To: robot engineering
Subject: six-axis paint robot for car-body booths

Our paint-line customers rinse metres of hose at every colour change and lose the paint in it. They want a six-axis paint robot that carries its colour valves and metering pumps on its arm and takes the hoses through a hollow wrist. It stands on the booth floor beside the conveyor. We plan 300 a year.

Targets:
- Payload 25 kg at the tool face, centred on the tool's axis, up to 150 mm ahead of the face.
- Reach at least 2.8 m from the vertical axis to the tool face. At 2.0 m out, the tool face must get to any height from 0.6 to 3.0 m above the floor.
- Swing at least 75° to each side, with a mechanical stop that catches a runaway.
- First three axes at least 137°/s each.
- The tool bends at least 120° from straight, and turns 400° either way before its hoses must be unwound.
- Five 8 mm tubes, three 4 mm tubes and an earth lead run inside the wrist.
- Repeatability ±0.3 mm at the tool face.
- The booth is a Zone 1 solvent area; the EN 60079 series applies.
- 400 V power comes from a cabinet outside the booth. Two hose conduits, 62 mm across, arrive behind the robot, about 0.7 m above the floor.
- At most 1,500 kg with everything it stands on, held by six M20 floor anchors.
- The wrist comes off without taking the arm apart.
- Works cost below €40,000, without cabinet and atomizer.

We have our own turning, milling, gear cutting, grinding, sheet-metal, welding and painting shops. Outside suppliers offer castings of every kind, forgings, extrusions, springs, plastics forming and moulding, heat treatment and circuit boards.

# The design

**How high the shoulder must stand**

I start with the reach. An upper arm of 1,200 mm and a forearm of 1,620 mm, whose wrist axis lies 213 mm off the elbow, give 2,828 mm from shoulder to tool face with the elbow opened to 165°. The shoulder sits 300 mm ahead of the vertical axis, so the reach is 3,128 mm.

With the foot on the floor the shoulder would be at 660 mm. The point 2.0 m out and 3.0 m up is then √(1,700² + 2,340²) = 2,892 mm away, and out of reach. So the foot goes up by 990 mm. That point is now 2,171 mm away, and the lowest one 1,998 mm; both lie inside the joint ranges.

A plain closed column would lift the robot too, but the two conduits would have to go round it. I put a C-shaped riser on a welded box pedestal. The conduits enter through two 80 mm holes in the riser's back, 735 mm above the floor, pass under the foot and come out in front, where a swinging guide follows the shoulder. Pedestal and riser are laser-cut S235, which needs no tooling.

**Keeping weight off the shoulder**

Both arms stretched level put an estimated 3,480 N·m on the shoulder. A 4 kW motor of 12.7 N·m, through 80/22 teeth and a 41:1 cycloidal reducer, gives 12.7 × 149 = 1,890 N·m before losses. I rate it at 1,500, with 4,000 at peak. A larger motor and reducer would be dearer on every robot, so a coil spring inside the upper arm helps. With the arm level it is compressed 124 mm at 133 N/mm, which is 16.5 kN on a 90 mm lever, or about 1,480 N·m.

An elbow motor and reducer would weigh 15 + 23 kg. At 1.2 m that adds 447 N·m to axis 2 and puts another purged room up there. I keep that drive in the shoulder and work the elbow by rods. One rod on an 88 mm crank would come within 15° of its dead centre at both ends of the 150° range: 4,000 / (0.088 × sin 15°) = 176 kN. Two rods on pins 72° apart help each other through: with one at its dead centre, the other carries 4,000 / (0.088 × sin 72°) = 48 kN, and the most anywhere is about 50. The rods are S355 plate, 25 mm thick and 88 wide at the belly, thinned to 20 at the ends to pass the cranks. I estimate buckling at 150 kN.

The payload takes 25 × 9.81 × 1.78 = 437 N·m of axis 3's 1,500. The forearm and wrist, some 106 kg, would have to be centred a metre out to use up the rest; their heaviest pieces sit at the elbow. The rods take this moment to the axis 3 drive, past axis 2. Axis 2 keeps the upper arm, some 157 kg centred about halfway, and the weight hung at the elbow: 157 × 9.81 × 0.6 + 131 × 9.81 × 1.2 = 2,470 N·m. With the arm level the spring leaves about 1,000 of that; at 60° from upright, where it pulls less, about 1,300 are left.

The upper arm's foot is a fork. Its left ear is screwed to the axis 2 reducer, and its right ear runs on the lower crank's hub, so the rods' pull closes inside the arm.

**One drive, three times**

The cost aim decides here: axes 1 to 3 use the same motor, pinion, idler and wheel, so we make 900 sets of gears a year. The motor stands 290 mm from its axis. On axis 1 this leaves the middle free for the harness, in a tube of 60 mm bore. On axes 2 and 3 it moves the motors back from the shoulder axis, whose outer side stays free for the conduit clamps. A direct pair at that distance and ratio would need a wheel 455 mm across; the idler allows one of 200.

Axis 1 has a hollow 34.86:1 reducer whose own bearing carries the robot. Its peak is 3,800 N·m against an estimated inertia of 950 kg·m², or 4 rad/s², so 137°/s takes about 0.6 s.

The control ends the swing at ±85°. If it fails, a polyurethane buffer meets a steel horn at about 105°. The buffer takes 0.2 kJ. A runaway at full speed and reach brings 2.7 kJ; it bends the horn, and the stop is then replaced.

**Hoses through a wrist that bends**

An ordinary hinged wrist would fold the hoses sharply at one pin. I use two joints slanted at 35° and geared together, with a short wedge between them. Each turns the tool by up to 70°, so the bend is 140°, spread over two gentle corners. A slant of 30° would give just 120°, with nothing in hand.

A convoluted PTFE liner keeps the hoses off the gears. Its end sleeves have a 36 mm bore, and the lines fill 302 of its 1,018 mm².

Three 1 kW motors with 8:1 gearheads drive the wrist. They sit at the elbow, not at the wrist's root: 17 kg moved back 0.9 m saves about 150 N·m at the elbow. Tubular shafts run inside the beam to three ring gears side by side. With the tool bent about 100°, its weight asks 25 × 9.81 × 0.327 = 80 N·m of axis 4, which is rated at 112. For axis 5 the levers about the two slanted joints can't exceed 363 + 127 mm, so the payload asks at most 120 N·m of 140. Axis 6 is rated at 90 N·m and sees mainly inertia, as the tool is centred. The wrist's own parts load axes 4 and 5 too; their moments must still fit into the 32 and 20 N·m left.

The bevel gears are case-hardened 16MnCr5. Graded shims on both sides of each locating bearing set their mesh without changing the bearing's clamp.

**Sparks, solvent and paint**

Flameproof motors would add weight on every axis. I put ordinary servos in closed rooms and purge them through seven tubes of 70 l/min. A pressure switch at each of the two outlets stops the robot. The pilot valves, air regulators, paint sensors and backup battery are intrinsically safe.

Colour changer, paint regulators and relief valves stand on a deck above the beam, and the pumps on the bulkhead that closes the elbow's room, all outside the purged rooms. A pump comes off while its motor stays and keeps the room shut.

**Making 300 a year**

Foot, turntable, shoulder body and gear cases are sand-cast grey iron: stiff, cheap, and low down, where mass costs little torque. Drive housings, upper arm, elbow housing and beam are sand-cast A356. Dies of that size would not pay at 300 a year. The wrist housings have thin walls and slanted rooms, so they are investment-cast. The arm cover and hose hood are vacuum-formed PP, whose moulds cost far less than injection tools.

**Putting it together**

Pedestal and riser are bolted down first. The foot arrives with turntable and shoulder body already on it. The left drive follows, then the upper arm, screwed on through its fork, then the right drive. The forearm is built on a bench with its wrist, and its shaft slides into the elbow. The inner rod goes in, then the balancer, then the outer rod. With the elbow folded the balancer passes the inner rod by only 0.4 mm, so the fitter opens the elbow to about 45° first. The wrist leaves the finished arm by four screws from behind and two from the front.

**Check against the brief**

- Payload 25 kg: met by estimate on axes 1 to 3; axis 2 holds up to about 1,300 N·m of its rated 1,500, and only with the spring. Not shown on axes 4 and 5 until the wrist's own weight is added.
- Reach: met, 3,128 mm. Heights 0.6 to 3.0 m at 2.0 m out: met.
- Swing: met, ±85°. Catching a runaway: to be tested.
- 137°/s: met on axis 1, at 2,890 rpm. To be tested on axes 2 and 3, whose motors need 3,400 rpm, above the 3,000 at which they give full power. The maker's torque curve must cover that, or the reducers go down to about 36:1, which cuts the rated 1,500 N·m to about 1,320. When both axes turn the forearm the same way, the axis 3 motor must turn at the sum of their speeds, so the control has to slow them; whether the buyer can take that is still to be asked.
- Bend: met, 140°. Turn before unwinding: about 460° expected for axes 4 and 6 together, to be tested with real hoses.
- Lines inside the wrist: met.
- ±0.3 mm: to be tested. I expect about 0.1 mm of play at the flange from the wrist's bevel gears. Axis 1's spur teeth add 4 × 0.05 / 100 / 34.86 × 3,128 = 0.18 mm at full reach, and the reducers' lost motion has yet to be added.
- Zone 1: to be tested and certified.
- 400 V supply: met for size, 9 A a drive on contacts for 23 A and 500 V. The power and signal sockets face the booth and must become types certified for Zone 1.
- Mass: met by estimate, 1,350 kg.
- Six M20 anchors: met for the holes; their grip in the booth's floor is to be tested.
- Wrist removal: met.
- Cost: not costed. The shared drives, the spring, the sand castings and the formed covers serve it.

The tightest strength margin I know of is a corner of the lower crank, estimated at 450 MPa at peak torque against a yield of 600. It gets strain gauges on the first robot; its fatigue under repeated peaks must be worked out before release.

design.py (build123d, millimetres) builds the pieces and their assembly, and ends with product, the parts list, where each made piece names the folder of its shop programs. Its other words: bodies: what moves as one, the first standing still; joins: how the copies of a body hold; joints: a tree, each at 0 in the pose drawn; loops: pins that close a linkage; couples: gears, screws, belts and cables; springs: their two ends; cables: drawn only; order: each copy with the way it comes from, and how far; show: about six seconds of the product at work; stands: false if it is held, hung or bolted down; mounted: what a wall, door or bench holds; yearly: how many are made in a year; spec: the ratings, loads, sizes and flows of such a product; drives: what moves each axis; tools: tool points with their payload; tolerances: datums, sizes and fits that matter, by piece. Part 1 of 6:

FILE: design.py
"""Six-axis paint robot with process arm and hollow wrist, on riser and pedestal.

Each link has a frame of its own: x forward, y to the robot's left, z up or along the vertical arm.
"""
from collections import namedtuple
from functools import cache
from math import acos, asin, atan2, cos, degrees, hypot, pi, radians, sin, tan

from build123d import *


# ---------------------------------------------------------------- skeleton
MOUNT_HEIGHT = 990  # floor to the foot's sole
SHOULDER_X, SHOULDER_Z = 300, 660  # axis 2 from axis 1 and the sole
ARM_LENGTH = 1200  # axis 2 to axis 3
WRIST_Z, FLANGE_X = 213, 1620  # wrist axis and tool face from axis 3
SLANT = 35  # the wrist's two slanted joints
LEAN, OPENING, BEND = -35, 15.5, 90
AXIS_2 = (SHOULDER_X, SHOULDER_Z)
STOCK, DRAFT, LEAST_DRAFT, GASKET = 3, 1.2, 1.02, 1  # machining stock and draft of the castings; cover gaskets

# Socket screws are class 12.9, button screws 10.9. Threadlocker secures them all and seals the through threads; it and the
# flange sealant between castings are not drawn
# metric screws: pitch, tap drill, clearance hole, counterbore, ISO 4762 head, key
Metric = namedtuple("Metric", "pitch core clear sink head key")
METRIC = {3: Metric(0.5, 2.5, 3.4, 6.2, 5.5, 2.5), 4: Metric(0.7, 3.3, 4.5, 7.6, 7, 3), 5: Metric(0.8, 4.2, 5.5, 9.5, 8.5, 4),
          6: Metric(1, 5, 6.6, 11, 10, 5), 8: Metric(1.25, 6.8, 9, 15, 13, 6), 10: Metric(1.5, 8.5, 11, 18, 16, 8),
          12: Metric(1.75, 10.2, 13.5, 20, 18, 10), 16: Metric(2, 14, 17.5, 26, 24, 14), 20: Metric(2.5, 17.5, 22, 33, 30, 17)}
BUTTON = {5: (9.5, 2.75, 3), 6: (10.5, 3.3, 4), 8: (14, 4.4, 5)}  # ISO 7380 head, height, key
Dowel = namedtuple("Dowel", "piece d length tight free")  # ISO 2338 and its reamed holes
DOWEL, SMALL_DOWEL, LARGE_DOWEL = Dowel("Dowel", 8, 20, 7.98, 8.03), Dowel("Small dowel", 4, 10, 3.98, 4.02), Dowel("Large dowel", 12, 30, 11.97, 12.02)
DIAMOND_PIN, LARGE_DIAMOND_PIN = DOWEL._replace(piece="Diamond pin"), LARGE_DOWEL._replace(piece="Large diamond pin")  # they clock what a dowel or a pilot has centred
SPOT_DEPTH = 1.5  # a screw's seat under the cast skin
SEAL_LEAD, SEAL_LEAD_ANGLE = 2, 20  # ISO 3601-2 mouth of a bore that an O-ring enters; its edges are polished round
Screws = namedtuple("Screws", "d length seats kind", defaults=["ISO4762"])
AXES = {"X": Vector(1, 0, 0), "Y": Vector(0, 1, 0), "Z": Vector(0, 0, 1)}
FLIP = Rot(180, 0, 0)


# ---------------------------------------------------------------- fits, places and patterns
def tight(d):
    """The bore that holds an outer ring."""
    return round(d - max(2, round(0.06 * d) - 1) / 100, 2)


def proud(d):
    """The ground journal that holds a thin bearing's inner ring; its outer ring slides into a bore of its own size, and is clamped."""
    return round(d + 0.012, 3)


def across(axis, at):
    """The sketch plane across an axis: (y, z) for X, (x, z) for Y, (x, y) for Z."""
    return {"X": Plane.YZ.offset(at), "Y": Plane.XZ.offset(-at), "Z": Plane.XY.offset(at)}[axis]


def toward(side):
    return AXES[side[1]] * (1 if side[0] == "+" else -1)


def seats(side, at, points):
    """Places on a face that looks toward side."""
    return [Plane(across(side[1], at).from_local_coords(tuple(p)), z_dir=toward(side)).location for p in points]


def polar(radius, angle, centre=(0, 0)):
    return centre[0] + radius * cos(radians(angle)), centre[1] + radius * sin(radians(angle))


def bolt_circle(radius, count, first=0, centre=(0, 0)):
    return [polar(radius, first + 360 * k / count, centre) for k in range(count)]


def grid(us, vs):
    return [(u, v) for u in us for v in vs]


def paired(points, about=0):
    """Each point, and its mirror image about u = about."""
    return [(about + side * u, v) for u, v in points for side in (1, -1)]


def carried(frame, screws):
    return screws._replace(seats=[frame * seat for seat in screws.seats])


def point(frame, *at):
    return list((frame * Pos(*(at or (0, 0, 0)))).position)


def heading(frame, way):
    return list((frame * Pos(toward(way) if isinstance(way, str) else Vector(*way).normalized())).position - frame.position)


BASE = Pos(0, 0, MOUNT_HEIGHT) * Rot(0, 0, 180)
SHOULDER = BASE
ARM = SHOULDER * Pos(SHOULDER_X, 0, SHOULDER_Z) * Rot(0, LEAN, 0)
FOREARM = ARM * Pos(0, 0, ARM_LENGTH) * Rot(0, 90 - OPENING, 0)


# ---------------------------------------------------------------- sketches
def tangent(a, b):
    """The outward normal, in degrees, of the straight from circle a to circle b."""
    return degrees(atan2(b[1] - a[1], b[0] - a[0]) - acos(max(-1, min(1, (a[2] - b[2]) / hypot(b[0] - a[0], b[1] - a[1])))))


def outline(circles, inset=0):
    """The face that a belt encloses on its way anticlockwise round circles (u, v, radius); a negative radius is a hollow."""
    circles = [(u, v, r - inset) for u, v, r in circles]
    edges = []
    for before, here, after in zip(circles[-1:] + circles, circles, circles[1:] + circles[:1]):
        come, go, r = tangent(before, here), tangent(here, after), here[2]
        if r:
            sweep = (go - come) % 360 if r > 0 else -((come - go) % 360)
            edges.append(Edge.make_three_point_arc(*(polar(r, come + sweep * t, here) for t in (0, 0.5, 1))))
        edges.append(Edge.make_line(polar(r, go, here), polar(after[2], go, after)))
    return Face(Wire(edges))


def rounded(*corners):
    """The circles of an anticlockwise polygon with filleted corners (u, v, radius)."""
    circles = []
    for before, here, after in zip(corners[-1:] + corners, corners, corners[1:] + corners[:1]):
        come, go = (Vector(here[:2]) - Vector(before[:2])).normalized(), (Vector(after[:2]) - Vector(here[:2])).normalized()
        turn = come.cross(go).Z
        centre = Vector(here[:2]) + (go - come) * (here[2] / abs(turn))
        circles.append((centre.X, centre.Y, here[2] if turn > 0 else -here[2]))
    return circles


def oblong(u0, u1, v0, v1, r=0):
    return rounded((u0, v0, r), (u1, v0, r), (u1, v1, r), (u0, v1, r))


def rectangle(u0, u1, v0, v1, r=0):
    return outline(oblong(u0, u1, v0, v1, r))


def disc(d, centre=(0, 0)):
    return Face(Wire.make_circle(d / 2, Plane((*centre[:2], 0))))


def polygon(points):
    return Face(Wire.make_polygon([tuple(p) for p in points]))


def hexagon(flats):
    return polygon(bolt_circle(flats / 2 / cos(pi / 6), 6, 30))


def strip(path, thick, radius):
    """The section of a bent sheet that lies left of a path which turns left."""
    ways = [(Vector(b) - Vector(a)).normalized() for a, b in zip(path, path[1:])]
    lefts = [Vector(-w.Y, w.X) for w in ways]
    inner = [Vector(p) + (a + b) * (thick / (1 + a.dot(b))) for p, a, b in zip(path, lefts[:1] + lefts, lefts + lefts[-1:])]
    bent = [0, *[1] * (len(path) - 2), 0]
    return outline(rounded(*((*p, (radius + thick) * b) for p, b in zip(path, bent)), *((p.X, p.Y, radius * b) for p, b in zip(inner[::-1], bent))))


def chamfered(profile):
    """The points of a turned section; a corner (radius, z, size) is chamfered."""
    points = []
    for before, here, after in zip(profile[-1:] + profile, profile, profile[1:] + profile[:1]):
        if len(here) == 2:
            points.append(here)
        else:
            points += [polar(here[2], degrees(atan2(p[1] - here[1], p[0] - here[0])), here) for p in (before, after)]
    return points


def section(profile):
    return Plane.XZ * polygon(chamfered(profile))


def ring(bore, outside, z0, z1, edge=0):
    return [(*p, edge) if edge and p[0] else p for p in ((bore / 2, z0), (outside / 2, z0), (outside / 2, z1), (bore / 2, z1))]


def seal_mouth(d, z):
    """The last points of a bore that opens toward -z with a lead-in for an O-ring."""
    return [(d / 2, z + SEAL_LEAD), (d / 2 + SEAL_LEAD * tan(radians(SEAL_LEAD_ANGLE)), z)]


SPUR_BACKLASH, PRESSURE_ANGLE = {2.5: 0.02, 1.5: 0.01}, 20  # by module: each tooth is this many modules thin


def spur(module, teeth, bore):
    """A ring of involute teeth, one of them on +x."""
    pitch, angle = module * teeth / 2, radians(PRESSURE_ANGLE)
    base, root, tip = pitch * cos(angle), pitch - 1.25 * module, pitch + module
    start, flank = max(base, root), []
    for r in (start, (start + tip) / 2, tip):
        roll = acos(min(1, base / r))
        flank.append((r, degrees((pi / 2 - SPUR_BACKLASH[module]) * module / (2 * pitch) + tan(angle) - angle - tan(roll) + roll)))
    edges, foot = [], flank[0][1]
    for at in (360 * k / teeth for k in range(teeth)):
        rise, fall = [polar(r, at - half) for r, half in flank], [polar(r, at + half) for r, half in flank[::-1]]
        gap = [fall[-1], *([polar(root, at + foot), polar(root, at + 360 / teeth - foot)] if base > root else []), polar(start, at + 360 / teeth - foot)]
        edges += [Edge.make_three_point_arc(*rise), Edge.make_line(rise[-1], fall[0]), Edge.make_three_point_arc(*fall), *(Edge.make_line(a, b) for a, b in zip(gap, gap[1:]))]
    return Face(Wire(edges), [Wire.make_circle(bore / 2)])


def toothed(profile, module, teeth):
    """A turned blank whose largest diameter carries spur teeth."""
    tip, rim = max(p[0] for p in profile), module * (teeth / 2 - 1.25) - 0.4
    start, end = sorted(p[1] for p in profile if p[0] == tip)
    revolve(section([(min(p[0], rim), *p[1:]) for p in profile]), Axis.Z)
    extrude(Pos(0, 0, start) * spur(module, teeth, 2 * rim), end - start, dir=(0, 0, 1))


# ---------------------------------------------------------------- features
def block(sketch, axis, start, end, draft=0, edge=0):
    """A sketch extruded along an axis; it narrows toward its end by the draft, and edge rounds that end."""
    plane = across(axis, start)
    with BuildPart() as body:
        extrude(sketch, abs(end - start), dir=(0, 0, 1), taper=draft)
        if edge:
            fillet(body.edges().group_by(Axis.Z)[-1], edge)
    return plane.location * (body.part if plane.z_dir.dot(AXES[axis]) * (end - start) > 0 else body.part.mirror(Plane.XY))


def dome(axis, stations, edge=0):
    """A ruled loft through (place, sketch) stations, with its last edge rounded."""
    with BuildPart() as body:
        loft([across(axis, at) * sketch for at, sketch in stations], ruled=True)
        if edge:
            fillet(body.faces().sort_by(Axis((0, 0, 0), AXES[axis]))[-1].edges(), edge)
    return body.part


def turned(profile):
    with BuildPart() as body:
        revolve(section(profile), Axis.Z)
    return body.part


def cut(*solids):
    add(list(solids), mode=Mode.SUBTRACT)


def pad(*sizes, **form):
    add(block(*sizes, **form))


def pocket(*sizes, **form):
    cut(block(*sizes, **form))


def blend(body, solid, radius):
    """Adds a solid to a casting, with a fillet where the two meet."""
    add(solid)
    fillet(body.edges(Select.NEW), radius)


def bore(seat, d, depth, lead=0.5):
    """A seat with a lead-in, down from a place."""
    cut(seat * turned([(0, -depth), (d / 2, -depth), (d / 2, -lead), (d / 2 + lead, 0), (0, 0)]))


def drill(places, d, depth, above=0, pointed=False):
    tool = turned([(0, -depth - 0.3 * d * pointed), *ring(0, d, -depth, above)[1:]])
    cut(*(place * tool for place in places))


def spot_faces(places, d, above):
    drill(places, d, 0, above)


def clear(screws, depth, sunk=0):
    """Clearance holes down from the screws' heads, and counterbores up from them."""
    size = METRIC[screws.d]
    head = [(size.sink / 2, 0), (size.sink / 2, sunk)] if sunk else []
    tool = turned([(0, -depth), (size.clear / 2, -depth), (size.clear / 2, 0), *head, (0, sunk)])
    cut(*(seat * tool for seat in screws.seats))


def tap(screws, grip, through=0):
    """Tapped holes that begin grip under the heads: blind, or through a wall of that thickness."""
    size, r = METRIC[screws.d], screws.d / 2
    end = screws.length + 1.5 * size.pitch
    floor = end + 2 * size.pitch
    blind = [(0, -floor - 0.3 * size.core), (size.core / 2, -floor), (size.core / 2, -end), (r, -end), (r, -grip), (0, -grip)]
    tool = turned(ring(0, screws.d, -grip - through, -grip) if through else blind)
    cut(*(seat * tool for seat in screws.seats))


def dowel_seats(places, dowel=DOWEL):
    """Reamed holes that hold dowels, in the piece under a joint."""
    drill(places, dowel.tight, dowel.length / 2)
    drill(places, dowel.d - 0.2, dowel.length / 2 + 1.5)


def dowel_holes(places, dowel=DOWEL):
    """Reamed holes that slip over the dowels, in the piece above it."""
    drill([place * FLIP for place in places], dowel.free, dowel.length / 2 + 1)
    drill([place * FLIP for place in places], dowel.d - 0.2, dowel.length / 2 + 2.5)


# ---------------------------------------------------------------- pedestal and riser
PLATE, PEDESTAL_WALL, RISER_WALL, SOLE = 20, 8, 10, 25
RISER_TOP, RISER_FACING, SOLE_CORD, SOLE_GROOVE = 23, 2, 4, (5, 3)  # the top is faced flat within 0.2 after welding, and grooved for the seal of the purged foot
PEDESTAL_BACK, PEDESTAL_FRONT, PEDESTAL_HALF = -465, 230, 265
RISER_HEIGHT, RISER_HALF, RISER_BACK, RISER_FRONT, RISER_CORNER = 350, 330, -395, 340, 220
SOLE_BACK, SOLE_FRONT, THROAT_X, SKIRT_Z, WELD_LAND = -587, 285, -137, -128, 8
FLOOR_TOP = -MOUNT_HEIGHT + 2 * PLATE
PEDESTAL_TOP = -RISER_HEIGHT - PLATE
SOLE_TOP = -RISER_HEIGHT + SOLE
CHEEK_Y = RISER_HALF - WELD_LAND
SKIRT_RADIUS, SKIRT_FRONT, SKIRT_CHAMFER = 16, RISER_FRONT - WELD_LAND, 116
SKIRT_PATH = [(SKIRT_FRONT - SKIRT_CHAMFER, -CHEEK_Y), (SKIRT_FRONT, SKIRT_CHAMFER - CHEEK_Y), (SKIRT_FRONT, CHEEK_Y - SKIRT_CHAMFER), (SKIRT_FRONT - SKIRT_CHAMFER, CHEEK_Y)]
PEDESTAL_WINDOW = oblong(PEDESTAL_BACK + 45, PEDESTAL_FRONT - 45, 45 - PEDESTAL_HALF, PEDESTAL_HALF - 45, 40)
HOSE_PORTS = [(-60, -255), (60, -255)]  # in the riser's back
FLOOR_SCREWS = Screws(20, 40, seats("+Z", FLOOR_TOP, grid((PEDESTAL_BACK - 50, (PEDESTAL_BACK + PEDESTAL_FRONT) / 2, PEDESTAL_FRONT + 50), (-312, 312))
                                    + grid((PEDESTAL_BACK - 50, PEDESTAL_FRONT + 50), (-104, 104))))
RISER_SCREWS = Screws(20, 45, seats("+Z", SOLE_TOP, grid((-530, 256), (-270, -170, 170, 270))))
FLOOR_ANCHORS = seats("+Z", FLOOR_TOP, grid((PEDESTAL_BACK + 150, PEDESTAL_FRONT - 150), (-312, 312))
                      + grid((PEDESTAL_BACK - 50, PEDESTAL_FRONT + 50), (0,)))  # for the site's six M20 anchors, through both plates
# Holes inside the pedestal and the riser hold the plates down while their cut edges are broken 0.3
HOLD_D, PEDESTAL_HOLES, SOLE_HOLES = 8.5, grid((PEDESTAL_BACK + 25, PEDESTAL_FRONT - 25), (-220, 220)), seats("+Z", SOLE_TOP, grid((RISER_BACK + 50, THROAT_X - 60), (-280, 280)))
HATCH, HATCH_PLAN = 3, oblong(-215, 215, -215, 215, 85)  # closes the purged foot from below
HATCH_BOLTS = grid((-203, 203), (-125, 0, 125)) + grid((-125, 0, 125), (-203, 203))
HATCH_SCREWS = Screws(6, 12, seats("-Z", -RISER_TOP - GASKET - HATCH, HATCH_BOLTS))


def floor_outline(margin):
    return rectangle(PEDESTAL_BACK - margin, PEDESTAL_FRONT + margin, -PEDESTAL_HALF - margin, PEDESTAL_HALF + margin, 8)


def make_anchor_plate():
    with BuildPart() as plate:
        pad(floor_outline(102), "Z", -MOUNT_HEIGHT, FLOOR_TOP - PLATE)
        pocket(outline(PEDESTAL_WINDOW), "Z", -MOUNT_HEIGHT, FLOOR_TOP)
        tap(FLOOR_SCREWS, PLATE, through=PLATE)
        drill(FLOOR_ANCHORS, 24, 2 * PLATE)
        drill(seats("+Z", FLOOR_TOP - PLATE, PEDESTAL_HOLES), HOLD_D, PLATE)
    return plate.part


def make_pedestal_foot():
    with BuildPart() as plate:
        pad(floor_outline(90), "Z", FLOOR_TOP - PLATE, FLOOR_TOP)
        pocket(outline(PEDESTAL_WINDOW), "Z", -MOUNT_HEIGHT, FLOOR_TOP)
        clear(FLOOR_SCREWS, PLATE)
        drill(FLOOR_ANCHORS, 24, PLATE)
        drill(seats("+Z", FLOOR_TOP, PEDESTAL_HOLES), HOLD_D, PLATE)
    return plate.part


def make_pedestal_side():
    with BuildPart() as wall:
        pad(rectangle(PEDESTAL_BACK, PEDESTAL_FRONT, FLOOR_TOP, PEDESTAL_TOP), "Y", 0, PEDESTAL_WALL)
    return wall.part


def make_pedestal_end():
    with BuildPart() as wall:
        pad(rectangle(PEDESTAL_WALL - PEDESTAL_HALF, PEDESTAL_HALF - PEDESTAL_WALL, FLOOR_TOP, PEDESTAL_TOP), "X", 0, PEDESTAL_WALL)
    return wall.part


def make_pedestal_top():
    with BuildPart() as plate:
        pad(rectangle(SOLE_BACK, SOLE_FRONT, -RISER_HALF, RISER_HALF, 8), "Z", PEDESTAL_TOP, -RISER_HEIGHT)
        pocket(outline(PEDESTAL_WINDOW), "Z", PEDESTAL_TOP, -RISER_HEIGHT)
        tap(RISER_SCREWS, SOLE, through=PLATE)
        drill(seats("+Z", -RISER_HEIGHT, PEDESTAL_HOLES), HOLD_D, PLATE)
    return plate.part


def make_riser_sole():
    with BuildPart() as plate:
        pad(rectangle(SOLE_BACK, SOLE_FRONT, -RISER_HALF, RISER_HALF, 8), "Z", -RISER_HEIGHT, SOLE_TOP)
        pocket(rectangle(RISER_BACK + 40, THROAT_X, -240, 240, 40), "Z", -RISER_HEIGHT, SOLE_TOP)
        clear(RISER_SCREWS, SOLE)
        drill(SOLE_HOLES, HOLD_D, SOLE)
    return plate.part


def make_riser_cheek():
    with BuildPart() as cheek:
        pad(outline(rounded((SOLE_BACK + WELD_LAND, SOLE_TOP, 0), (THROAT_X, SOLE_TOP, 0), (THROAT_X, SKIRT_Z, 15), (RISER_CORNER - 12, SKIRT_Z, 0),
                            (RISER_CORNER - 12, -RISER_TOP, 0), (RISER_BACK, -RISER_TOP, 0))), "Y", 0, RISER_WALL)
    return cheek.part


def make_riser_back():
    x = RISER_BACK + WELD_LAND
    with BuildPart() as wall:
        pad(rectangle(RISER_WALL - CHEEK_Y, CHEEK_Y - RISER_WALL, SOLE_TOP, -RISER_TOP), "X", x, x + RISER_WALL)
        drill(seats("-X", x, HOSE_PORTS), 80, RISER_WALL)
    return wall.part


def make_riser_skirt():
    with BuildPart() as skirt:
        pad(strip(SKIRT_PATH, RISER_WALL, SKIRT_RADIUS), "Z", SKIRT_Z, -RISER_TOP)
    return skirt.part


def make_riser_top():
    half = RISER_HALF - (RISER_FRONT - RISER_CORNER)
    with BuildPart() as plate:
        pad(outline(rounded((RISER_BACK, -RISER_HALF, 8), (RISER_CORNER, -RISER_HALF, 20), (RISER_FRONT, -half, 20), (RISER_FRONT, half, 20),
                            (RISER_CORNER, RISER_HALF, 20), (RISER_BACK, RISER_HALF, 8))), "Z", -RISER_TOP, 0)
        pocket(outline(HATCH_PLAN, 25), "Z", -RISER_TOP, 0)
        tap(HATCH_SCREWS, HATCH + GASKET)
        tap(FOOT_SCREWS, FOOT_SEAT, through=RISER_TOP)
        drill(FOOT_DOWELS, DOWEL.tight, RISER_TOP)
        drill(RISER_HOLES, HOLD_D, RISER_TOP)
        pocket(outline(sole_seal_plan(), -SOLE_GROOVE[0] / 2).cut(outline(sole_seal_plan(), SOLE_GROOVE[0] / 2)).face(), "Z", -SOLE_GROOVE[1], 0)
    return plate.part


def make_foot_hatch():
    with BuildPart() as hatch:
        pad(outline(HATCH_PLAN), "Z", -RISER_TOP - GASKET - HATCH, -RISER_TOP - GASKET)
        clear(HATCH_SCREWS, HATCH)
    return hatch.part


def make_hatch_gasket():
    return gasket(HATCH_PLAN, 24, HATCH_BOLTS, HATCH_SCREWS, "Z", -RISER_TOP)


# ---------------------------------------------------------------- foot
FOOT_D, FOOT_FLANGE, FOOT_SEAT, DRUM_R, DRUM_TOP, FOOT_HEIGHT, FOOT_WALL = 660, 50, 48, 310, 172, 190, 14
TAIL_X, TAIL_HEIGHT, TAIL_ROOT = -433, 110, -200
CARRIER_Z, CARRIER_D, FOOT_DECK = 150, 260, 128  # seat of the axis 1 reducer
TUBE_D, TUBE_COLLAR, TUBE_LIP = 70, 84, 4  # cable tube
STOP_ANGLE, STOP_FACE, STOP_HALF, STOP_LOW, STOP_BASE = 58, 311, 68, 85, 14
FOOT_PLAN = [(0, 0, DRUM_R), (TAIL_X + 15, 92, 20), (TAIL_X + 15, -92, 20)]
STOPS = [Rot(0, 0, side * STOP_ANGLE) for side in (1, -1)]
FOOT_BOLTS = bolt_circle(303, 4, 40)[::2] + bolt_circle(303, 4, -40)[::2]
FOOT_SCREWS = Screws(20, 70, seats("+Z", FOOT_SEAT, FOOT_BOLTS))
FOOT_DOWELS = seats("+Z", 0, [(0, 319), (0, -319)])
RISER_HOLES = seats("+Z", 0, paired([polar(319, 25)]))  # with the dowels' holes, they hold the top down while it is faced
CARRIER_SCREWS = Screws(16, 45, seats("-Z", FOOT_DECK + 2, bolt_circle(100, 8, 22.5)))
EARTH_SCREWS = Screws(8, 16, seats("-Z", FOOT_DECK + 2, bolt_circle(152, 3, 60)))  # protective earth
STOP_BOLTS, STOP_SPIGOT, STOP_SUNK, STOP_BACKING = paired([(50, 118)]), 30, 12, 260  # a spigot round each screw takes the blow into the drum
STOP_SCREWS, STOP_SPIGOTS = Screws(12, 50, seats("+X", STOP_FACE + STOP_BASE - SPOT_DEPTH, STOP_BOLTS)), seats("-X", STOP_FACE, STOP_BOLTS)
CONNECTOR_PLATE, CONNECTOR_PLAN, CONNECTOR_BOLTS = 5, oblong(-92, 92, 8, 100, 12), grid((-80, 80), (20, 88))
CONNECTOR_FACE = TAIL_X - GASKET - CONNECTOR_PLATE
CONNECTOR_SCREWS = Screws(6, 16, seats("-X", CONNECTOR_FACE, CONNECTOR_BOLTS))
PORT_Z, POWER_Y, PURGE_Y, SIGNAL_Y, PORT_D, POWER_D = 54, 38, -17, -58, 25, 56
POWER_PORT, *PORTS = seats("-X", CONNECTOR_FACE, grid((POWER_Y, PURGE_Y, SIGNAL_Y), (PORT_Z,)))
POWER_FLANGE = 3.2
POWER_SCREWS = Screws(4, 8, seats("+Z", POWER_FLANGE, grid((-27.8, 27.8), (-27.8, 27.8))))  # MIL-DTL-5015, shell 40
VENT = Screws(16, 14, seats("+Z", 173, [(-37, 262)]))
INDEX_PIN, INDEX_SEAT = Dowel("Index pin", 8, 60, DOWEL.tight, DOWEL.free), Pos(*polar(282, 67), DRUM_TOP + 1)  # axis 1 is zeroed against it
TAIL_ANGLE = tangent(*FOOT_PLAN[:2])
BOND_FACE, BOND_AT, BOND_SEAT, BOND_RUNOUT = 306.5, (172, 72), 20, 16  # a bare milled flat on the tail's wall
BOND = Rot(0, 0, TAIL_ANGLE) * Pos(BOND_FACE, *BOND_AT)
BOND_SCREW = carried(BOND, Screws(8, 12, seats("+X", 0, [(0, 0)])))  # takes the booth's earth strap


def sole_seal_plan():
    """The seal runs under the foot's flange and the walls of its tail, and inside each screw."""
    rim, wall, bend, swerve = (0, 0, DRUM_R), DRUM_R - FOOT_WALL / 2, 12, 7
    front, back = ([(*polar(DRUM_R - bend + 0.3, a - swerve), bend), (*at, -2 * bend), (*polar(DRUM_R - bend + 0.3, a + swerve), bend)]
                   for at in FOOT_BOLTS[::3] for a in [degrees(atan2(at[1], at[0]))])
    half = [*front, rim, *back[:2], *((*polar(run, TAIL_ANGLE + 90, polar(wall - bend, TAIL_ANGLE)), bend) for run in (140, 262))]
    return [rim, *half, *((x, -y, r) for x, y, r in half[::-1])]


def tail_slope(drop):
    """What lies above the sloping back of the tail."""
    rate = (FOOT_HEIGHT - TAIL_HEIGHT) / (TAIL_ROOT - TAIL_X)
    return block(polygon([(TAIL_X - 40, TAIL_HEIGHT - 40 * rate - drop), (TAIL_ROOT + 60, FOOT_HEIGHT + 60 * rate - drop), (TAIL_X - 40, 2 * FOOT_HEIGHT)]), "Y", -FOOT_D, FOOT_D)


@cache
def foot_outside():
    with BuildPart() as foot:
        pad(outline(FOOT_PLAN), "Z", -STOCK, DRUM_TOP, DRAFT, edge=12)
        revolve(section([(0, DRUM_TOP), (288, DRUM_TOP), (215, FOOT_HEIGHT), (0, FOOT_HEIGHT)]), Axis.Z)
        cut(tail_slope(0))
        for at in FOOT_BOLTS:
            pocket(outline([(*at, 30), (1.2 * at[0], 1.2 * at[1], 30)]), "Z", FOOT_HEIGHT, FOOT_FLANGE, 2)
        pad(disc(FOOT_D), "Z", -STOCK, FOOT_FLANGE, DRAFT, edge=4)
        add([stop * block(rectangle(280, STOP_FACE + 6, -STOP_HALF - 4, STOP_HALF + 4, 8), "Z", FOOT_FLANGE, 156, DRAFT) for stop in STOPS])
        pocket(disc(364), "Z", FOOT_HEIGHT, CARRIER_Z + 4, 3, edge=6)
    return foot.part


@cache
def foot_room():
    with BuildPart() as room:
        pad(outline(FOOT_PLAN, FOOT_WALL), "Z", -STOCK, DRUM_TOP - 12, DRAFT)
        cut(tail_slope(FOOT_WALL))
        pocket(rectangle(TAIL_X - 10, RISER_BACK + 20, -200, 200), "Z", -STOCK, 10)  # the tail has a floor where it overhangs the riser
        pocket(disc(410), "Z", DRUM_TOP, FOOT_DECK, 10, edge=15)
        for at in FOOT_BOLTS:
            pocket(disc(88, at), "Z", FOOT_HEIGHT, -STOCK, DRAFT)
        cut(*(stop * block(rectangle(STOP_BACKING, 330, -STOP_HALF, STOP_HALF, 10), "Z", DRUM_TOP, 95, DRAFT) for stop in STOPS))
        pad(disc(POWER_D + 6, (POWER_Y, PORT_Z)), "X", TAIL_X - 10, TAIL_X + 20)
    return room.part


def make_foot():
    with BuildPart() as foot:
        add(foot_outside())
        cut(foot_room())
        split(bisect_by=Plane.XY)
        pocket(rectangle(TAIL_X - 20, TAIL_X, -150, 150), "Z", 0, FOOT_HEIGHT)
        cut(*(stop * block(rectangle(STOP_FACE, STOP_FACE + 18, -90, 90), "Z", STOP_LOW, DRUM_TOP) for stop in STOPS))
        pocket(disc(CARRIER_D), "Z", CARRIER_Z, FOOT_HEIGHT)
        pocket(disc(TUBE_COLLAR + 1), "Z", CARRIER_Z - TUBE_LIP, CARRIER_Z)
        bore(Pos(0, 0, CARRIER_Z - TUBE_LIP), TUBE_D, 30)
        clear(FOOT_SCREWS, FOOT_SEAT, sunk=5)
        clear(CARRIER_SCREWS, 25, sunk=5)
        tap(EARTH_SCREWS, 0, through=30)
        drill(EARTH_SCREWS.seats, 20.5, 0, above=5)
        drill(FOOT_DOWELS, DOWEL.free, 0, above=FOOT_FLANGE)
        for stop in STOPS:
            drill([stop * place * FLIP for place in STOP_SPIGOTS], STOP_SPIGOT, STOP_SUNK, pointed=True)
            tap(carried(stop, STOP_SCREWS), STOP_BASE - SPOT_DEPTH + STOP_SUNK)
        tap(CONNECTOR_SCREWS, CONNECTOR_PLATE + GASKET, through=16)
        drill(PORTS, 38, 25)
        tap(VENT, 0, through=20)
        drill(VENT.seats, 40, 0, above=15)
        dowel_seats([INDEX_SEAT], INDEX_PIN)
        drill([INDEX_SEAT], INDEX_PIN.tight, 0, above=5)
        tap(BOND_SCREW, 0, through=FOOT_WALL)
        half = BOND_SEAT / 2
        cut(BOND * block(outline([(BOND_RUNOUT, side * half, BOND_RUNOUT) for side in (1, -1)]), "Z", -half, half))
    return foot.part


CABLE_TUBE = [(30, FOOT_DECK - 2, 2), (TUBE_D / 2 + 0.04, FOOT_DECK - 2, 1), (TUBE_D / 2 + 0.04, CARRIER_Z - TUBE_LIP), (TUBE_COLLAR / 2, CARRIER_Z - TUBE_LIP),
              (TUBE_COLLAR / 2, CARRIER_Z), (TUBE_D / 2, CARRIER_Z), (TUBE_D / 2, 306, 1.5), (30, 306, 2)]


def make_cable_tube():
    with BuildPart() as tube:
        revolve(section(CABLE_TUBE), Axis.Z)
    return tube.part


# The buffer takes 0.2 kJ. A runaway at full speed and reach (2.7 kJ) bends the horn 22 mm with 90 to 150 kN, and the stop is then replaced.
STOP_PIN = (STOP_SPIGOT - 0.2, STOP_SUNK - 1)
STOP_PLATE = oblong(-STOP_HALF, STOP_HALF, STOP_LOW + 3, 152, 6)
STOP_HORN, STOP_REACH = oblong(-16, 16, STOP_LOW, 212, 5), 362


def axis_1_stop_outside():
    with BuildPart() as stop:
        pad(outline(STOP_PLATE), "X", STOP_FACE - STOCK, STOP_FACE + STOP_BASE, 2, edge=2)
        pad(outline(STOP_HORN), "X", STOP_FACE - STOCK, STOP_REACH, 2, edge=2)
        for at in STOP_BOLTS:
            pad(disc(STOP_SPIGOT + 4, at), "X", STOP_FACE - STOCK, STOP_FACE - STOP_PIN[1] - STOCK, 2)
    return stop.part


def make_axis_1_stop():
    with BuildPart() as stop:
        add(axis_1_stop_outside())
        split(bisect_by=across("X", STOP_FACE))
        add([place * turned([(0, 0), (STOP_PIN[0] / 2, 0), (STOP_PIN[0] / 2, STOP_PIN[1], 0.4), (0, STOP_PIN[1])]) for place in STOP_SPIGOTS])
        clear(STOP_SCREWS, STOP_BASE + STOP_SUNK, sunk=SPOT_DEPTH)
    return stop.part


def make_connector_plate():
    with BuildPart() as plate:
        pad(outline(CONNECTOR_PLAN), "X", CONNECTOR_FACE, TAIL_X - GASKET)
        clear(CONNECTOR_SCREWS, CONNECTOR_PLATE)
        drill(PORTS, PORT_D + 0.5, CONNECTOR_PLATE)
        drill([POWER_PORT], POWER_D + 0.5, CONNECTOR_PLATE)
        tap(carried(POWER_PORT, POWER_SCREWS), POWER_FLANGE, through=CONNECTOR_PLATE)
    return plate.part


def make_connector_gasket():
    return gasket(CONNECTOR_PLAN, 10, CONNECTOR_BOLTS, CONNECTOR_SCREWS, "X", TAIL_X)


# ---------------------------------------------------------------- gear train of axes 1 to 3
# The gears share the reducer's fluid grease. In a drive's frame the wheel lies on z = 0 at the origin, and the motor stands above it along +x.
MODULE, PINION_TEETH, IDLER_TEETH, WHEEL_TEETH, GEAR_WIDTH = 2.5, 22, 65, 80, 22
IDLER_X = MODULE * (WHEEL_TEETH + IDLER_TEETH) / 2
MOTOR_X = IDLER_X + MODULE * (IDLER_TEETH + PINION_TEETH) / 2
GEAR_ROOF, PIN_SEAT, MOTOR_SEAT, PIN_BOSS = 26, 28, 40, 76
MOTOR_PILOT, MOTOR_SHAFT, MOTOR_PAD, KEY_WIDTH, KEYWAY_TOP = 110, 24, 176, 8, 15.3  # 130 servo flange, DIN 6885 key
WHEEL_BORE, WHEEL_WEB, IDLER_SPIGOT = 80, 10, 20.01
IDLER_BEARING, INPUT_BEARING = (25, 52, 20.6), (25, 52, 15)  # 3205 and 6205
GEARS_Z, GEARS_Y, MOTOR_DIP = 258, 228, 8
RATIO_1, RATIO_2 = 34.86, 41
DRIVE_1 = Pos(0, 0, GEARS_Z) * Rot(0, 0, 180)
DRIVE_2, DRIVE_3 = (Plane((SHOULDER_X, side * GEARS_Y, SHOULDER_Z), (-cos(radians(MOTOR_DIP)), 0, -sin(radians(MOTOR_DIP))), (0, side, 0)).location for side in (1, -1))
IDLER, MOTOR = Pos(IDLER_X, 0, 0), Pos(MOTOR_X, 0, 0)
MOTOR_SCREWS = Screws(8, 25, seats("+Z", MOTOR_SEAT + 13, bolt_circle(72.5, 4, 45)))
WHEEL_SCREWS = Screws(8, 20, seats("+Z", WHEEL_WEB, bolt_circle(52, 6)))
IDLER_SCREW = Screws(10, 60, seats("-Z", -3, [(0, 0)]))
PINION_SCREW = Screws(10, 20, seats("-Z", 4, [(0, 0)]))
WHEEL = [(WHEEL_BORE / 2, 0, 0.5), (MODULE * (WHEEL_TEETH / 2 + 1), 0), (MODULE * (WHEEL_TEETH / 2 + 1), GEAR_WIDTH), (85, GEAR_WIDTH, 1), (85, WHEEL_WEB, 2), (WHEEL_BORE / 2, WHEEL_WEB)]
CLIP_GROOVE = (55, -2.15, 0)  # DIN 472, bore 52
IDLER_BORE = tight(IDLER_BEARING[1])
IDLER_GEAR = [(IDLER_BORE / 2, -5, 0.5), (36, -5, 1), (36, 0), (MODULE * (IDLER_TEETH / 2 + 1), 0), (MODULE * (IDLER_TEETH / 2 + 1), GEAR_WIDTH + 1),
              (23, GEAR_WIDTH + 1), (23, IDLER_BEARING[2]), (IDLER_BORE / 2, IDLER_BEARING[2])]
PINION = [(17, -1, 0.5), (MODULE * (PINION_TEETH / 2 + 1), -1), (MODULE * (PINION_TEETH / 2 + 1), GEAR_WIDTH + 2), (21, GEAR_WIDTH + 2),
          (21, 34, 1), (MOTOR_SHAFT / 2, 34, 0.5), (MOTOR_SHAFT / 2, 7), (17, 7)]
IDLER_PIN = [(5.5, 0.5), (12.5, 0.5, 0.5), (12.5, IDLER_BEARING[2]), (16, IDLER_BEARING[2]), (16, PIN_SEAT), (9.99, PIN_SEAT), (9.99, MOTOR_SEAT - 1, 1), (5.5, MOTOR_SEAT - 1)]


def make_gear_wheel():
    with BuildPart() as wheel:
        toothed(WHEEL, MODULE, WHEEL_TEETH)
        clear(WHEEL_SCREWS, WHEEL_WEB)
    return wheel.part


def make_idler_gear():
    with BuildPart() as gear:
        toothed(IDLER_GEAR, MODULE, IDLER_TEETH)
        revolve(section(ring(0, *CLIP_GROOVE)), Axis.Z, mode=Mode.SUBTRACT)
    return gear.part


def make_motor_pinion():
    with BuildPart() as pinion:
        toothed(PINION, MODULE, PINION_TEETH)
        pocket(rectangle(0, KEYWAY_TOP, -KEY_WIDTH / 2, KEY_WIDTH / 2), "Z", 0, MOTOR_SEAT)
    return pinion.part


def make_idler_pin():
    with BuildPart() as pin:
        revolve(section(IDLER_PIN), Axis.Z)
    return pin.part


def drive_seats(drive):
    """The motor's pad and pilot and the idler pin's seat, in the wall over a gear train."""
    drill([drive * MOTOR * Pos(0, 0, MOTOR_SEAT)], MOTOR_PAD, 0, above=10)
    bore(drive * MOTOR * Pos(0, 0, MOTOR_SEAT), MOTOR_PILOT, 29)
    tap(carried(drive * MOTOR, MOTOR_SCREWS), 13, through=29)
    seat = drive * IDLER * Pos(0, 0, PIN_SEAT) * FLIP
    drill([seat], 40, 0, above=5)
    bore(seat, IDLER_SPIGOT, MOTOR_SEAT - PIN_SEAT)
    tap(carried(drive * IDLER, IDLER_SCREW), 3 + MOTOR_SEAT)


# ---------------------------------------------------------------- turntable and shoulder body
NECK_Z, TABLE_Z, BODY_Z, BELT_Z, BODY_TOP = 195, 238, 270, 400, 520
NECK_D, TONGUE_X, BODY_FRONT, BODY_HALF = 430, 292, 250, 175
CASE_1_SEAT, CASE_1_SPIGOT, CASE_1_RECESS = 215, 284, 356  # axis 1 reducer
SPIGOT_PLAY = 0.15  # in the milled bore for that reducer
BODY_FLOOR = GEARS_Z + MOTOR_SEAT + 2
TUBE_SEAL = (TUBE_D, 90, 10)
TABLE_PLAN = [(0, 0, 256), (-MOTOR_X, 0, 106)]
BELT_PLAN = [(0, 0, 264), (-MOTOR_X, 0, 124)]
BELT_BLEND, BODY_PARTING = 20, BODY_Z + 22
BODY_PLAN = [(BODY_FRONT - 5, 5 - BODY_HALF, 13), (BODY_FRONT - 5, BODY_HALF - 5, 13), (-120, BODY_HALF - 52, 60), (-MOTOR_X, 0, 121), (-120, 52 - BODY_HALF, 60)]
GEAR_1_PLAN = [(0, 0, 111), (-IDLER_X, 0, 93), (-MOTOR_X, 0, 82)]
LID_WINDOW, TAIL_WINDOW = oblong(-130, 45, -128, 128, 12), [(-200, -80, 20), (-200, 80, 20), (-MOTOR_X, 0, 94)]
CASE_1_SCREWS = Screws(12, 50, seats("+Z", 237, bolt_circle(159, 10, 18)))
TABLE_SCREWS = Screws(16, 55, seats("-Z", TABLE_Z + 2, [polar(234, side * a) for a in (35, 75, 115) for side in (1, -1)] + grid((-250,), (-112, 112))))
TABLE_DOWELS = seats("+Z", BODY_Z, grid((-121,), (-116, 116)))
BRACKET_SHEET, BRACKET_BOLTS = 6, grid((235, 275), (-50, 50))
BRACKET_SCREWS = Screws(8, 25, seats("-Z", TABLE_Z - BRACKET_SHEET, BRACKET_BOLTS))
# Each side of the lug stands parallel to the horn that it meets, so that the buffer's whole face lands on it.
BUFFER_R, BUFFER_Z, BUFFER_SIZE, LUG_ANGLE, LUG_Z, LUG_BACK, LUG_FRONT = 340, 192, (40, 40), 17.5, 172, -384, -316
LUG_SIDES = [Rot(0, 0, -side * LUG_ANGLE) * Pos(0, -side * (BUFFER_SIZE[1] + 16), 0) for side in (1, -1)]
LUG_SCREWS = Screws(12, 80, seats("-Z", LUG_Z + 8, grid((-368, -342), (-22, 22))))
LUG_DOWELS = seats("-Z", TABLE_Z, grid((-368, -342), (0,)))
BUFFER_STUDS = Screws(8, 10, [frame * seats(side, 0, [(-BUFFER_R, BUFFER_Z)])[0] for frame, side in zip(LUG_SIDES, ("+Y", "-Y"))])
GREASE_INLET, GREASE_OUTLET = Screws(16, 12, seats("+Z", BODY_FLOOR, [(-40, -80)])), Screws(16, 12, seats("-Z", TABLE_Z, [(-MOTOR_X + 50, 24)]))
FRONT_PLATES, FRONT_PLATE = [Pos(BODY_FRONT, y, 450) for y in (71, -71)], 5
FRONT_PLAN, FRONT_BOLTS = oblong(-69, 69, -61, 61, 10), grid((-46, 46), (-48, 48))
FRONT_SCREWS = Screws(8, 16, seats("+X", GASKET + FRONT_PLATE, FRONT_BOLTS))
LID, LID_PLAN, LID_BOLTS = 5, [(x, y, r + 23) for x, y, r in LID_WINDOW], grid((-120, -42, 36), (-141, 141))
LID_SCREWS = Screws(6, 16, seats("+Z", BODY_TOP + GASKET + LID, LID_BOLTS))
PURGE_MANIFOLD, MANIFOLD_SIZE, PURGE_FEEDS = Pos(-42, 0, BODY_TOP + GASKET) * FLIP, (112, 30, 22), 7
CABLE_HOLE, CABLE_HOLE_D = (60, 462), 44  # from the body into each drive housing
HARNESS_HOLE, HARNESS_D, GROMMET_D = (176, 58), 36, 50  # the plugs pass the hole one by one, and a split gland or grommet closes it
BODY_ROOF, GLAND_HEAD, GLAND_THREAD, GLAND_NUT = 22, 18, 32, 7  # the gland grips each lead, and a nut under the roof holds it


@cache
def turntable_outside():
    with BuildPart() as table:
        pad(outline(TABLE_PLAN), "Z", BODY_Z + STOCK, TABLE_Z, 2, edge=5)
        pad(rectangle(200, TONGUE_X, -82, 82, 14), "Z", BODY_Z + STOCK, TABLE_Z, 2)
        blend(table, block(disc(NECK_D), "Z", TABLE_Z + 1, NECK_Z, 2, edge=4), 3)
        pocket(disc(CASE_1_RECESS - 2 * STOCK), "Z", NECK_Z, CASE_1_SEAT - STOCK, 3)
    return table.part


@cache
def turntable_room():
    with BuildPart() as room:
        pad(outline([*GEAR_1_PLAN[:2], (-MOTOR_X, 0, 40), GEAR_1_PLAN[1]]), "Z", BODY_Z + STOCK, GEARS_Z - 8, 2, edge=4)
        pad(disc(CASE_1_SPIGOT - 2 * STOCK), "Z", BODY_Z + STOCK, CASE_1_SEAT - STOCK, DRAFT)
    return room.part


def make_turntable():
    with BuildPart() as table:
        add(turntable_outside())
        cut(turntable_room())
        split(bisect_by=across("Z", BODY_Z), keep=Keep.BOTTOM)
        pocket(disc(CASE_1_RECESS), "Z", NECK_Z, CASE_1_SEAT)
        bore(Pos(0, 0, CASE_1_SEAT) * FLIP, CASE_1_SPIGOT + SPIGOT_PLAY, BODY_Z - CASE_1_SEAT)
        drill([DRIVE_1 * IDLER], 22, 15)  # room for the idler's screw
        clear(CASE_1_SCREWS, 25, sunk=40)
        clear(TABLE_SCREWS, 35, sunk=4)
        tap(BRACKET_SCREWS, BRACKET_SHEET, through=BODY_Z - TABLE_Z)
        drill(seats("+Z", BODY_Z, BRACKET_BOLTS), 19, 8, pointed=True)
        tap(LUG_SCREWS, TABLE_Z - LUG_Z - 8)
        dowel_seats(LUG_DOWELS, LARGE_DOWEL)
        tap(GREASE_OUTLET, 0, through=14)
        dowel_seats(TABLE_DOWELS)
    return table.part

@cache
def shoulder_body_outside():
    with BuildPart() as body:
        for end, edge in ((BELT_Z, 22), (BODY_Z - STOCK, BELT_BLEND)):
            pad(outline(BELT_PLAN), "Z", BODY_PARTING, end, DRAFT, edge=edge)
        pocket(rectangle(BODY_FRONT - 10, 400, -200, 200), "Z", BODY_Z - STOCK, BELT_Z)
        for end in (BODY_TOP + STOCK, BODY_Z - STOCK):
            pad(outline(BODY_PLAN, 0.5), "Z", BODY_PARTING, end, DRAFT)
        pocket(rectangle(BODY_FRONT + 1.2, 400, -200, 200), "Z", BODY_TOP + STOCK, BODY_PARTING, LEAST_DRAFT)
        pocket(rectangle(BODY_FRONT + 1.2 + (BODY_TOP + BODY_Z - 2 * BODY_PARTING) * tan(radians(LEAST_DRAFT)), 400, -200, 200), "Z", BODY_Z - STOCK, BODY_PARTING, LEAST_DRAFT)
    return body.part


@cache
def shoulder_body_room():
    with BuildPart() as room:
        pad(outline(BELT_PLAN, 14), "Z", BODY_FLOOR, BELT_Z - 13, DRAFT, edge=10)
        pocket(rectangle(190, 400, -300, 300), "Z", BODY_Z, BELT_Z)
        pad(outline([(212, -122, 24), (212, 122, 24), (-120, 106, 40), (-MOTOR_X, 0, 106), (-120, -106, 40)]), "Z", BODY_FLOOR, BODY_TOP - BODY_ROOF, DRAFT, edge=8)
        for window in (LID_WINDOW, TAIL_WINDOW):
            pad(outline(window), "Z", BODY_TOP + STOCK, BODY_TOP - 40, DRAFT)
        pocket(disc(40, (-IDLER_X, 0)), "Z", BODY_FLOOR, GEARS_Z + PIN_BOSS, 3, edge=5)
        pad(outline([*GEAR_1_PLAN, GEAR_1_PLAN[1]]), "Z", BODY_Z - STOCK, GEARS_Z + GEAR_ROOF, 2, edge=3)
        pad(disc(TUBE_D), "Z", BODY_Z, BODY_FLOOR + 1)
        pad(disc(MOTOR_PILOT - 2 * STOCK, (-MOTOR_X, 0)), "Z", BODY_Z, BODY_FLOOR + 1)
    return room.part


def make_shoulder_body():
    with BuildPart() as body:
        add(shoulder_body_outside())
        cut(shoulder_body_room())
        split(bisect_by=across("Z", BODY_Z))
        split(bisect_by=across("Z", BODY_TOP), keep=Keep.BOTTOM)
        split(bisect_by=across("X", BODY_FRONT), keep=Keep.BOTTOM)
        for side in (1, -1):
            pocket(rectangle(-250, 300, BELT_Z + 2, BODY_TOP), "Y", side * BODY_HALF, side * 200)
            tap(case_screws(side), CASE_SEAT - BODY_HALF, through=34)
            dowel_seats(case_dowels(side))
            drill(flank(side, BODY_HALF, [CABLE_HOLE]), CABLE_HOLE_D, 40)
        drive_seats(DRIVE_1)
        pocket(disc(TUBE_D + 8), "Z", BODY_Z, BODY_FLOOR)
        bore(Pos(0, 0, GEARS_Z + GEAR_ROOF) * FLIP, TUBE_SEAL[1], TUBE_SEAL[2] + 1)
        tap(TABLE_SCREWS, BODY_Z - TABLE_Z - 2, through=BODY_FLOOR - BODY_Z + 4)
        drill(TABLE_DOWELS, DOWEL.free, 0, above=BODY_FLOOR - BODY_Z)
        for plate in FRONT_PLATES:
            tap(carried(plate, FRONT_SCREWS), FRONT_PLATE + GASKET)
            drill([plate * Rot(0, 90, 0)], 50, 25)
        tap(LID_SCREWS, LID + GASKET)
        tap(GREASE_INLET, 0, through=20)
        tap(TAIL_SCREWS, COVER_FLANGE + GASKET)
        tap(ANCHOR_SCREWS, PLATE, through=BODY_ROOF + 8)
        drill(seats("+Z", BODY_TOP, [HARNESS_HOLE]), GROMMET_D, 25)
    return body.part


def make_front_plate():
    with BuildPart() as plate:
        pad(outline(FRONT_PLAN), "X", GASKET, GASKET + FRONT_PLATE)
        clear(FRONT_SCREWS, FRONT_PLATE)
    return plate.part


def make_front_gasket():
    return gasket(FRONT_PLAN, 9, FRONT_BOLTS, FRONT_SCREWS, "X", GASKET)


def make_body_lid():
    with BuildPart() as lid:
        pad(outline(LID_PLAN), "Z", BODY_TOP + GASKET, BODY_TOP + GASKET + LID)
        clear(LID_SCREWS, LID)
        tap(carried(PURGE_MANIFOLD, UNIT_SCREWS), UNIT_FOOT, through=LID)
    return lid.part


def make_lid_gasket():
    return gasket(LID_PLAN, 21, LID_BOLTS, LID_SCREWS, "Z", BODY_TOP + GASKET)


def lug_half_width(x):
    seat = BUFFER_STUDS.seats[0].position
    return seat.Y + (seat.X - x) * tan(radians(LUG_ANGLE))


LUG_PLAN = rounded(*((x, side * lug_half_width(x), 3) for x, side in ((LUG_BACK, -1), (LUG_FRONT, -1), (LUG_FRONT, 1), (LUG_BACK, 1))))


def make_stop_lug():
    with BuildPart() as lug:
        pad(outline(LUG_PLAN), "Z", LUG_Z, TABLE_Z)
        clear(LUG_SCREWS, TABLE_Z - LUG_Z, sunk=8)
        dowel_holes(LUG_DOWELS, LARGE_DOWEL)
        tap(BUFFER_STUDS, 0)
    return lug.part


COVER_FLANGE, COVER_WALL, TAIL_TOP = 8, 6, 616
TAIL_FACE = BODY_TOP + GASKET
TAIL_BASE, TAIL_CROWN = [(-186, -98, 30), (-186, 98, 30), (-MOTOR_X, 0, 114)], [(-228, -45, 28), (-228, 45, 28), (-282, 0, 66)]
TAIL_BOLTS = [(-180, -110), (-180, 110)] + [polar(104, a, (-MOTOR_X, 0)) for a in (130, -130)]
TAIL_SCREWS = Screws(6, 20, seats("+Z", TAIL_FACE + COVER_FLANGE, TAIL_BOLTS))


def tail_cover_outside(wall=0):
    return dome("Z", [(TAIL_FACE - STOCK, outline(TAIL_BASE, 1.5 * wall)), (TAIL_FACE + 22, outline(TAIL_BASE, 2 + 1.2 * wall)), (TAIL_TOP - wall, outline(TAIL_CROWN, wall / 2))], 20 - wall)


def tail_cover_room():
    with BuildPart() as room:
        add(tail_cover_outside(COVER_WALL))
        drill(seats("+Z", TAIL_TOP, TAIL_BOLTS), 22, 110)
    return room.part


def make_tail_cover():
    with BuildPart() as cover:
        add(tail_cover_outside())
        cut(tail_cover_room())
        split(bisect_by=across("Z", TAIL_FACE))
        clear(TAIL_SCREWS, COVER_FLANGE, sunk=80)
    return cover.part


def gasket(plan, width, bolts, screws, axis, face):
    with BuildPart() as seal:
        pad(outline(plan), axis, face - GASKET, face)
        pocket(outline(plan, width).cut(*(disc(3 * screws.d, at) for at in bolts)).face(), axis, face - GASKET, face)
        clear(screws, 30)
    return seal.part


def make_tail_gasket():
    return gasket(TAIL_BASE, 14, TAIL_BOLTS, TAIL_SCREWS, "Z", TAIL_FACE)


# ---------------------------------------------------------------- gear cases and drive housings, drawn for the left side
CASE_R, BOSS_Y, CASE_INSIDE, CASE_SEAT, SEAM_Y, RIM_Y, COLLAR_Y, KEYHOLE_Y = 190, 126, 179, 192, 210, 270, 334, 354
OUTPUT_Y, OUTPUT_D, OUTPUT_PILOT, REDUCER_SEAT, REDUCER_SPIGOT, REDUCER_FLANGE = 120, 180, 50, 185, 202, 238  # size 160 reducer
OUTPUT_SEAL, PILOT_DEPTH = (OUTPUT_D, REDUCER_SPIGOT, 10), 7
CASE_LOW, BULB_Z, BULB_R, BULB_TIP, WELL_Y, BOX_FLOOR = 405, 610, 150, 522, 285, 226
BOX_TOP, BOX_LOW, BOX_HALF, KEYHOLE_R = 392, 234, 134, 126
IDLER_AT = polar(IDLER_X, 180 + MOTOR_DIP, AXIS_2)
CASE_TOP = [(*AXIS_2, CASE_R), (150, SHOULDER_Z + CASE_R - 110, 110), (0, BULB_Z, BULB_R + 8), (-86, CASE_LOW + 72, 72)]
CASE_PLAN = CASE_TOP + [(BODY_FRONT - 6, CASE_LOW - 10, -10), (BODY_FRONT + 16, 292, 12)]
CASE_PAD = oblong(-125, BODY_FRONT - 4, CASE_LOW + 14, BODY_TOP - 2, 24)
RIM_PLAN = CASE_TOP + [(320, CASE_LOW + 30, 30)]
BULB_BASE = [(0, BULB_Z, BULB_R), (-82, CASE_LOW + 72, 68), (82, CASE_LOW + 72, 68)]
BULB_CROWN = [(0, 642, 62), (-24, 488, 38), (24, 488, 38)]
COLUMN_PLAN = [(*AXIS_2, KEYHOLE_R), (SHOULDER_X - KEYHOLE_R + 36, 340, 36), (SHOULDER_X + KEYHOLE_R - 36, 340, 36)]
BOX_PLAN = rounded((SHOULDER_X - BOX_HALF, BOX_LOW, 55), (SHOULDER_X + BOX_HALF, BOX_LOW, 55), (SHOULDER_X + BOX_HALF, BOX_TOP, 30), (SHOULDER_X - BOX_HALF, BOX_TOP, 30))
KEYHOLE_PLAN = [COLUMN_PLAN[0], (SHOULDER_X - KEYHOLE_R - 20, BOX_TOP + 2, -20), BOX_PLAN[3], *BOX_PLAN[:3], (SHOULDER_X + KEYHOLE_R + 20, BOX_TOP + 2, -20)]
OIL_PLAN = [(*AXIS_2, 152), (150, 738, 70), (-30, 618, 84)]
DUCT_PLAN = oblong(-110, 238, 430, 492, 20)
PLUG_ROOM = rounded((204, 340, 10), (396, 340, 10), (396, 492, 16), (254, 492, 16), (254, 414, 16), (204, 414, 16))  # over the electronics
DUCT_HOLES = [(20, 462), (218, 462)]  # to the motor and to the electronics
SEAM_BOLTS = [polar(171, a, AXIS_2) for a in (-42, -12, 18, 50, 82)] + [(140, 829), (-55, 738), (-139, 600)]
WELL_BOLTS = [(-85, 520), (0, 514), (85, 508)]
EYE = Screws(16, 27, seats("+Z", SHOULDER_Z + CASE_R + 4, [(203, 233)]))
REDUCER_BORE = REDUCER_SPIGOT + 0.02  # H7
OIL_PLUG_AT = polar(146, 9, AXIS_2)
OIL_PLUG = Screws(16, 12, seats("+Y", 322, [OIL_PLUG_AT]))
BULB_BOLTS = paired([(97, BULB_Z + 97), (120, CASE_LOW + 34)])
BULB_SEAT = COLLAR_Y + GASKET + 10
BULB_SCREWS = Screws(8, 25, seats("+Y", BULB_SEAT, BULB_BOLTS))
KEYHOLE_BOLTS, STANDOFF_BOLTS = paired([(116, 410), (112, 256), (58, SHOULDER_Z + 100)], SHOULDER_X), paired([(116, 583)], SHOULDER_X)
KEYHOLE_SEAT = KEYHOLE_Y + GASKET + COVER_FLANGE
KEYHOLE_SCREWS = Screws(6, 20, seats("+Y", KEYHOLE_SEAT, KEYHOLE_BOLTS))
STANDOFF_STUDS = Screws(6, 20, seats("+Y", KEYHOLE_SEAT, STANDOFF_BOLTS))
BOARD_SIZE, BOARD_CORNER, BOARD_THICK, BOARD_HOLES, BOARD_LIFT = (110, 80), 3, 1.6, grid((-50, 50), (-35, 35)), 10  # measuring board
BUS_SOCKET, BATTERY_SOCKET, RESOLVER_SOCKETS, SOCKET_HEIGHT = (-36, -32), (-21, -32), [(19.5 * k, 26) for k in range(-2, 3)], 7  # JST XH
BOARD_STUDS = Screws(3, 6, seats("+Z", 0, BOARD_HOLES))
BOARD_SCREWS = Screws(3, 6, seats("+Z", BOARD_LIFT + BOARD_THICK, BOARD_HOLES))
LEFT_BOX, RIGHT_BOX = (Plane((SHOULDER_X, side * BOX_FLOOR, 312), (1, 0, 0), (0, side, 0)).location for side in (1, -1))
REDUCER_SCREWS = Screws(10, 40, seats("+Z", REDUCER_SEAT + 22 - GEARS_Y, bolt_circle(110, 12, 15)))
OUTPUT_SCREWS = Screws(12, 55, seats("-Z", OUTPUT_Y - 35 - GEARS_Y, bolt_circle(74, 10, 18)))
OUTPUT_DOWELS = seats("+Z", OUTPUT_Y - GEARS_Y, bolt_circle(74, 2))


def flank(side, y, points, out=1):
    """Places on the left (1) or right (-1) side that look outward (1) or inward (-1)."""
    return seats("+Y" if side * out > 0 else "-Y", side * y, points)


def turned_about(x, side):
    """Takes a symmetric cover from the left side to either."""
    return Pos(x, 0, 0) * Rot(0, 0, 90 - 90 * side) * Pos(-x, 0, 0)


RIM_PLUG_DIP = 26


def rim_plug(side):
    """Fresh grease goes in here, and pushes the old out at the upper plug."""
    return OIL_PLUG._replace(seats=[Pos(SHOULDER_X, side * 238, SHOULDER_Z) * Rot(0, RIM_PLUG_DIP, 0) * seats("+X", CASE_R - 5, [(0, 0)])[0]])


def case_screws(side):
    return Screws(16, 45, flank(side, CASE_SEAT, grid((-85, 125, 195), (438, 484))))


def case_dowels(side):
    return flank(side, BODY_HALF, [(-45, 462), (228, 462)])


def seam_screws(side):
    return Screws(10, 40, flank(side, SEAM_Y - 22, SEAM_BOLTS, -1))


def seam_dowels(side):
    return flank(side, SEAM_Y, [polar(171, 34, AXIS_2), (-115, 690)])


def well_screws(side):
    return Screws(8, 75, flank(side, RIM_Y, WELL_BOLTS))


@cache
def gear_case_outside():
    with BuildPart() as case:
        pad(outline(CASE_PLAN), "Y", SEAM_Y + STOCK, CASE_INSIDE, 2, edge=5)
        blend(case, block(disc(256, AXIS_2), "Y", CASE_INSIDE + 1, BOSS_Y - STOCK, 13, edge=5), 10)
        pad(outline(CASE_PAD), "Y", CASE_INSIDE + 6, BODY_HALF - STOCK, 5)
    return case.part


def gear_case_room():
    with BuildPart() as room:
        pad(disc(REDUCER_SPIGOT - 2 * STOCK, AXIS_2), "Y", SEAM_Y, BOSS_Y - STOCK)
        pad(disc(REDUCER_FLANGE - 2, AXIS_2), "Y", SEAM_Y + STOCK, REDUCER_SEAT + STOCK, 2)
    return room.part


@cache
def make_left_gear_case():
    with BuildPart() as case:
        add(gear_case_outside())
        cut(gear_case_room())
        split(bisect_by=across("Y", SEAM_Y))
        split(bisect_by=across("Y", BOSS_Y), keep=Keep.BOTTOM)
        pocket(outline(CASE_PAD, -1), "Y", BODY_HALF - STOCK, BODY_HALF)
        pocket(disc(REDUCER_FLANGE + 4, AXIS_2), "Y", REDUCER_SEAT, SEAM_Y)
        bore(flank(1, REDUCER_SEAT, [AXIS_2])[0], REDUCER_BORE, REDUCER_SEAT - BOSS_Y)
        tap(carried(DRIVE_2, REDUCER_SCREWS), 22)
        clear(case_screws(1), CASE_SEAT - BODY_HALF, sunk=20)
        drill(case_dowels(1), DOWEL.free, 0, above=SEAM_Y - BODY_HALF)
        drill([dowel * Pos(0, 0, SEAM_Y - BODY_HALF) for dowel in case_dowels(1)], 14, 12, pointed=True)
        clear(seam_screws(1), 22, sunk=12)
        drill(seam_dowels(1), DOWEL.tight, SEAM_Y - CASE_INSIDE)
        tap(well_screws(1), RIM_Y - SEAM_Y)
        drill(flank(1, SEAM_Y, [CABLE_HOLE]), CABLE_HOLE_D, 40)
    return case.part


def make_right_gear_case():
    with BuildPart() as case:
        mirror(make_left_gear_case(), Plane.XZ)
    return case.part
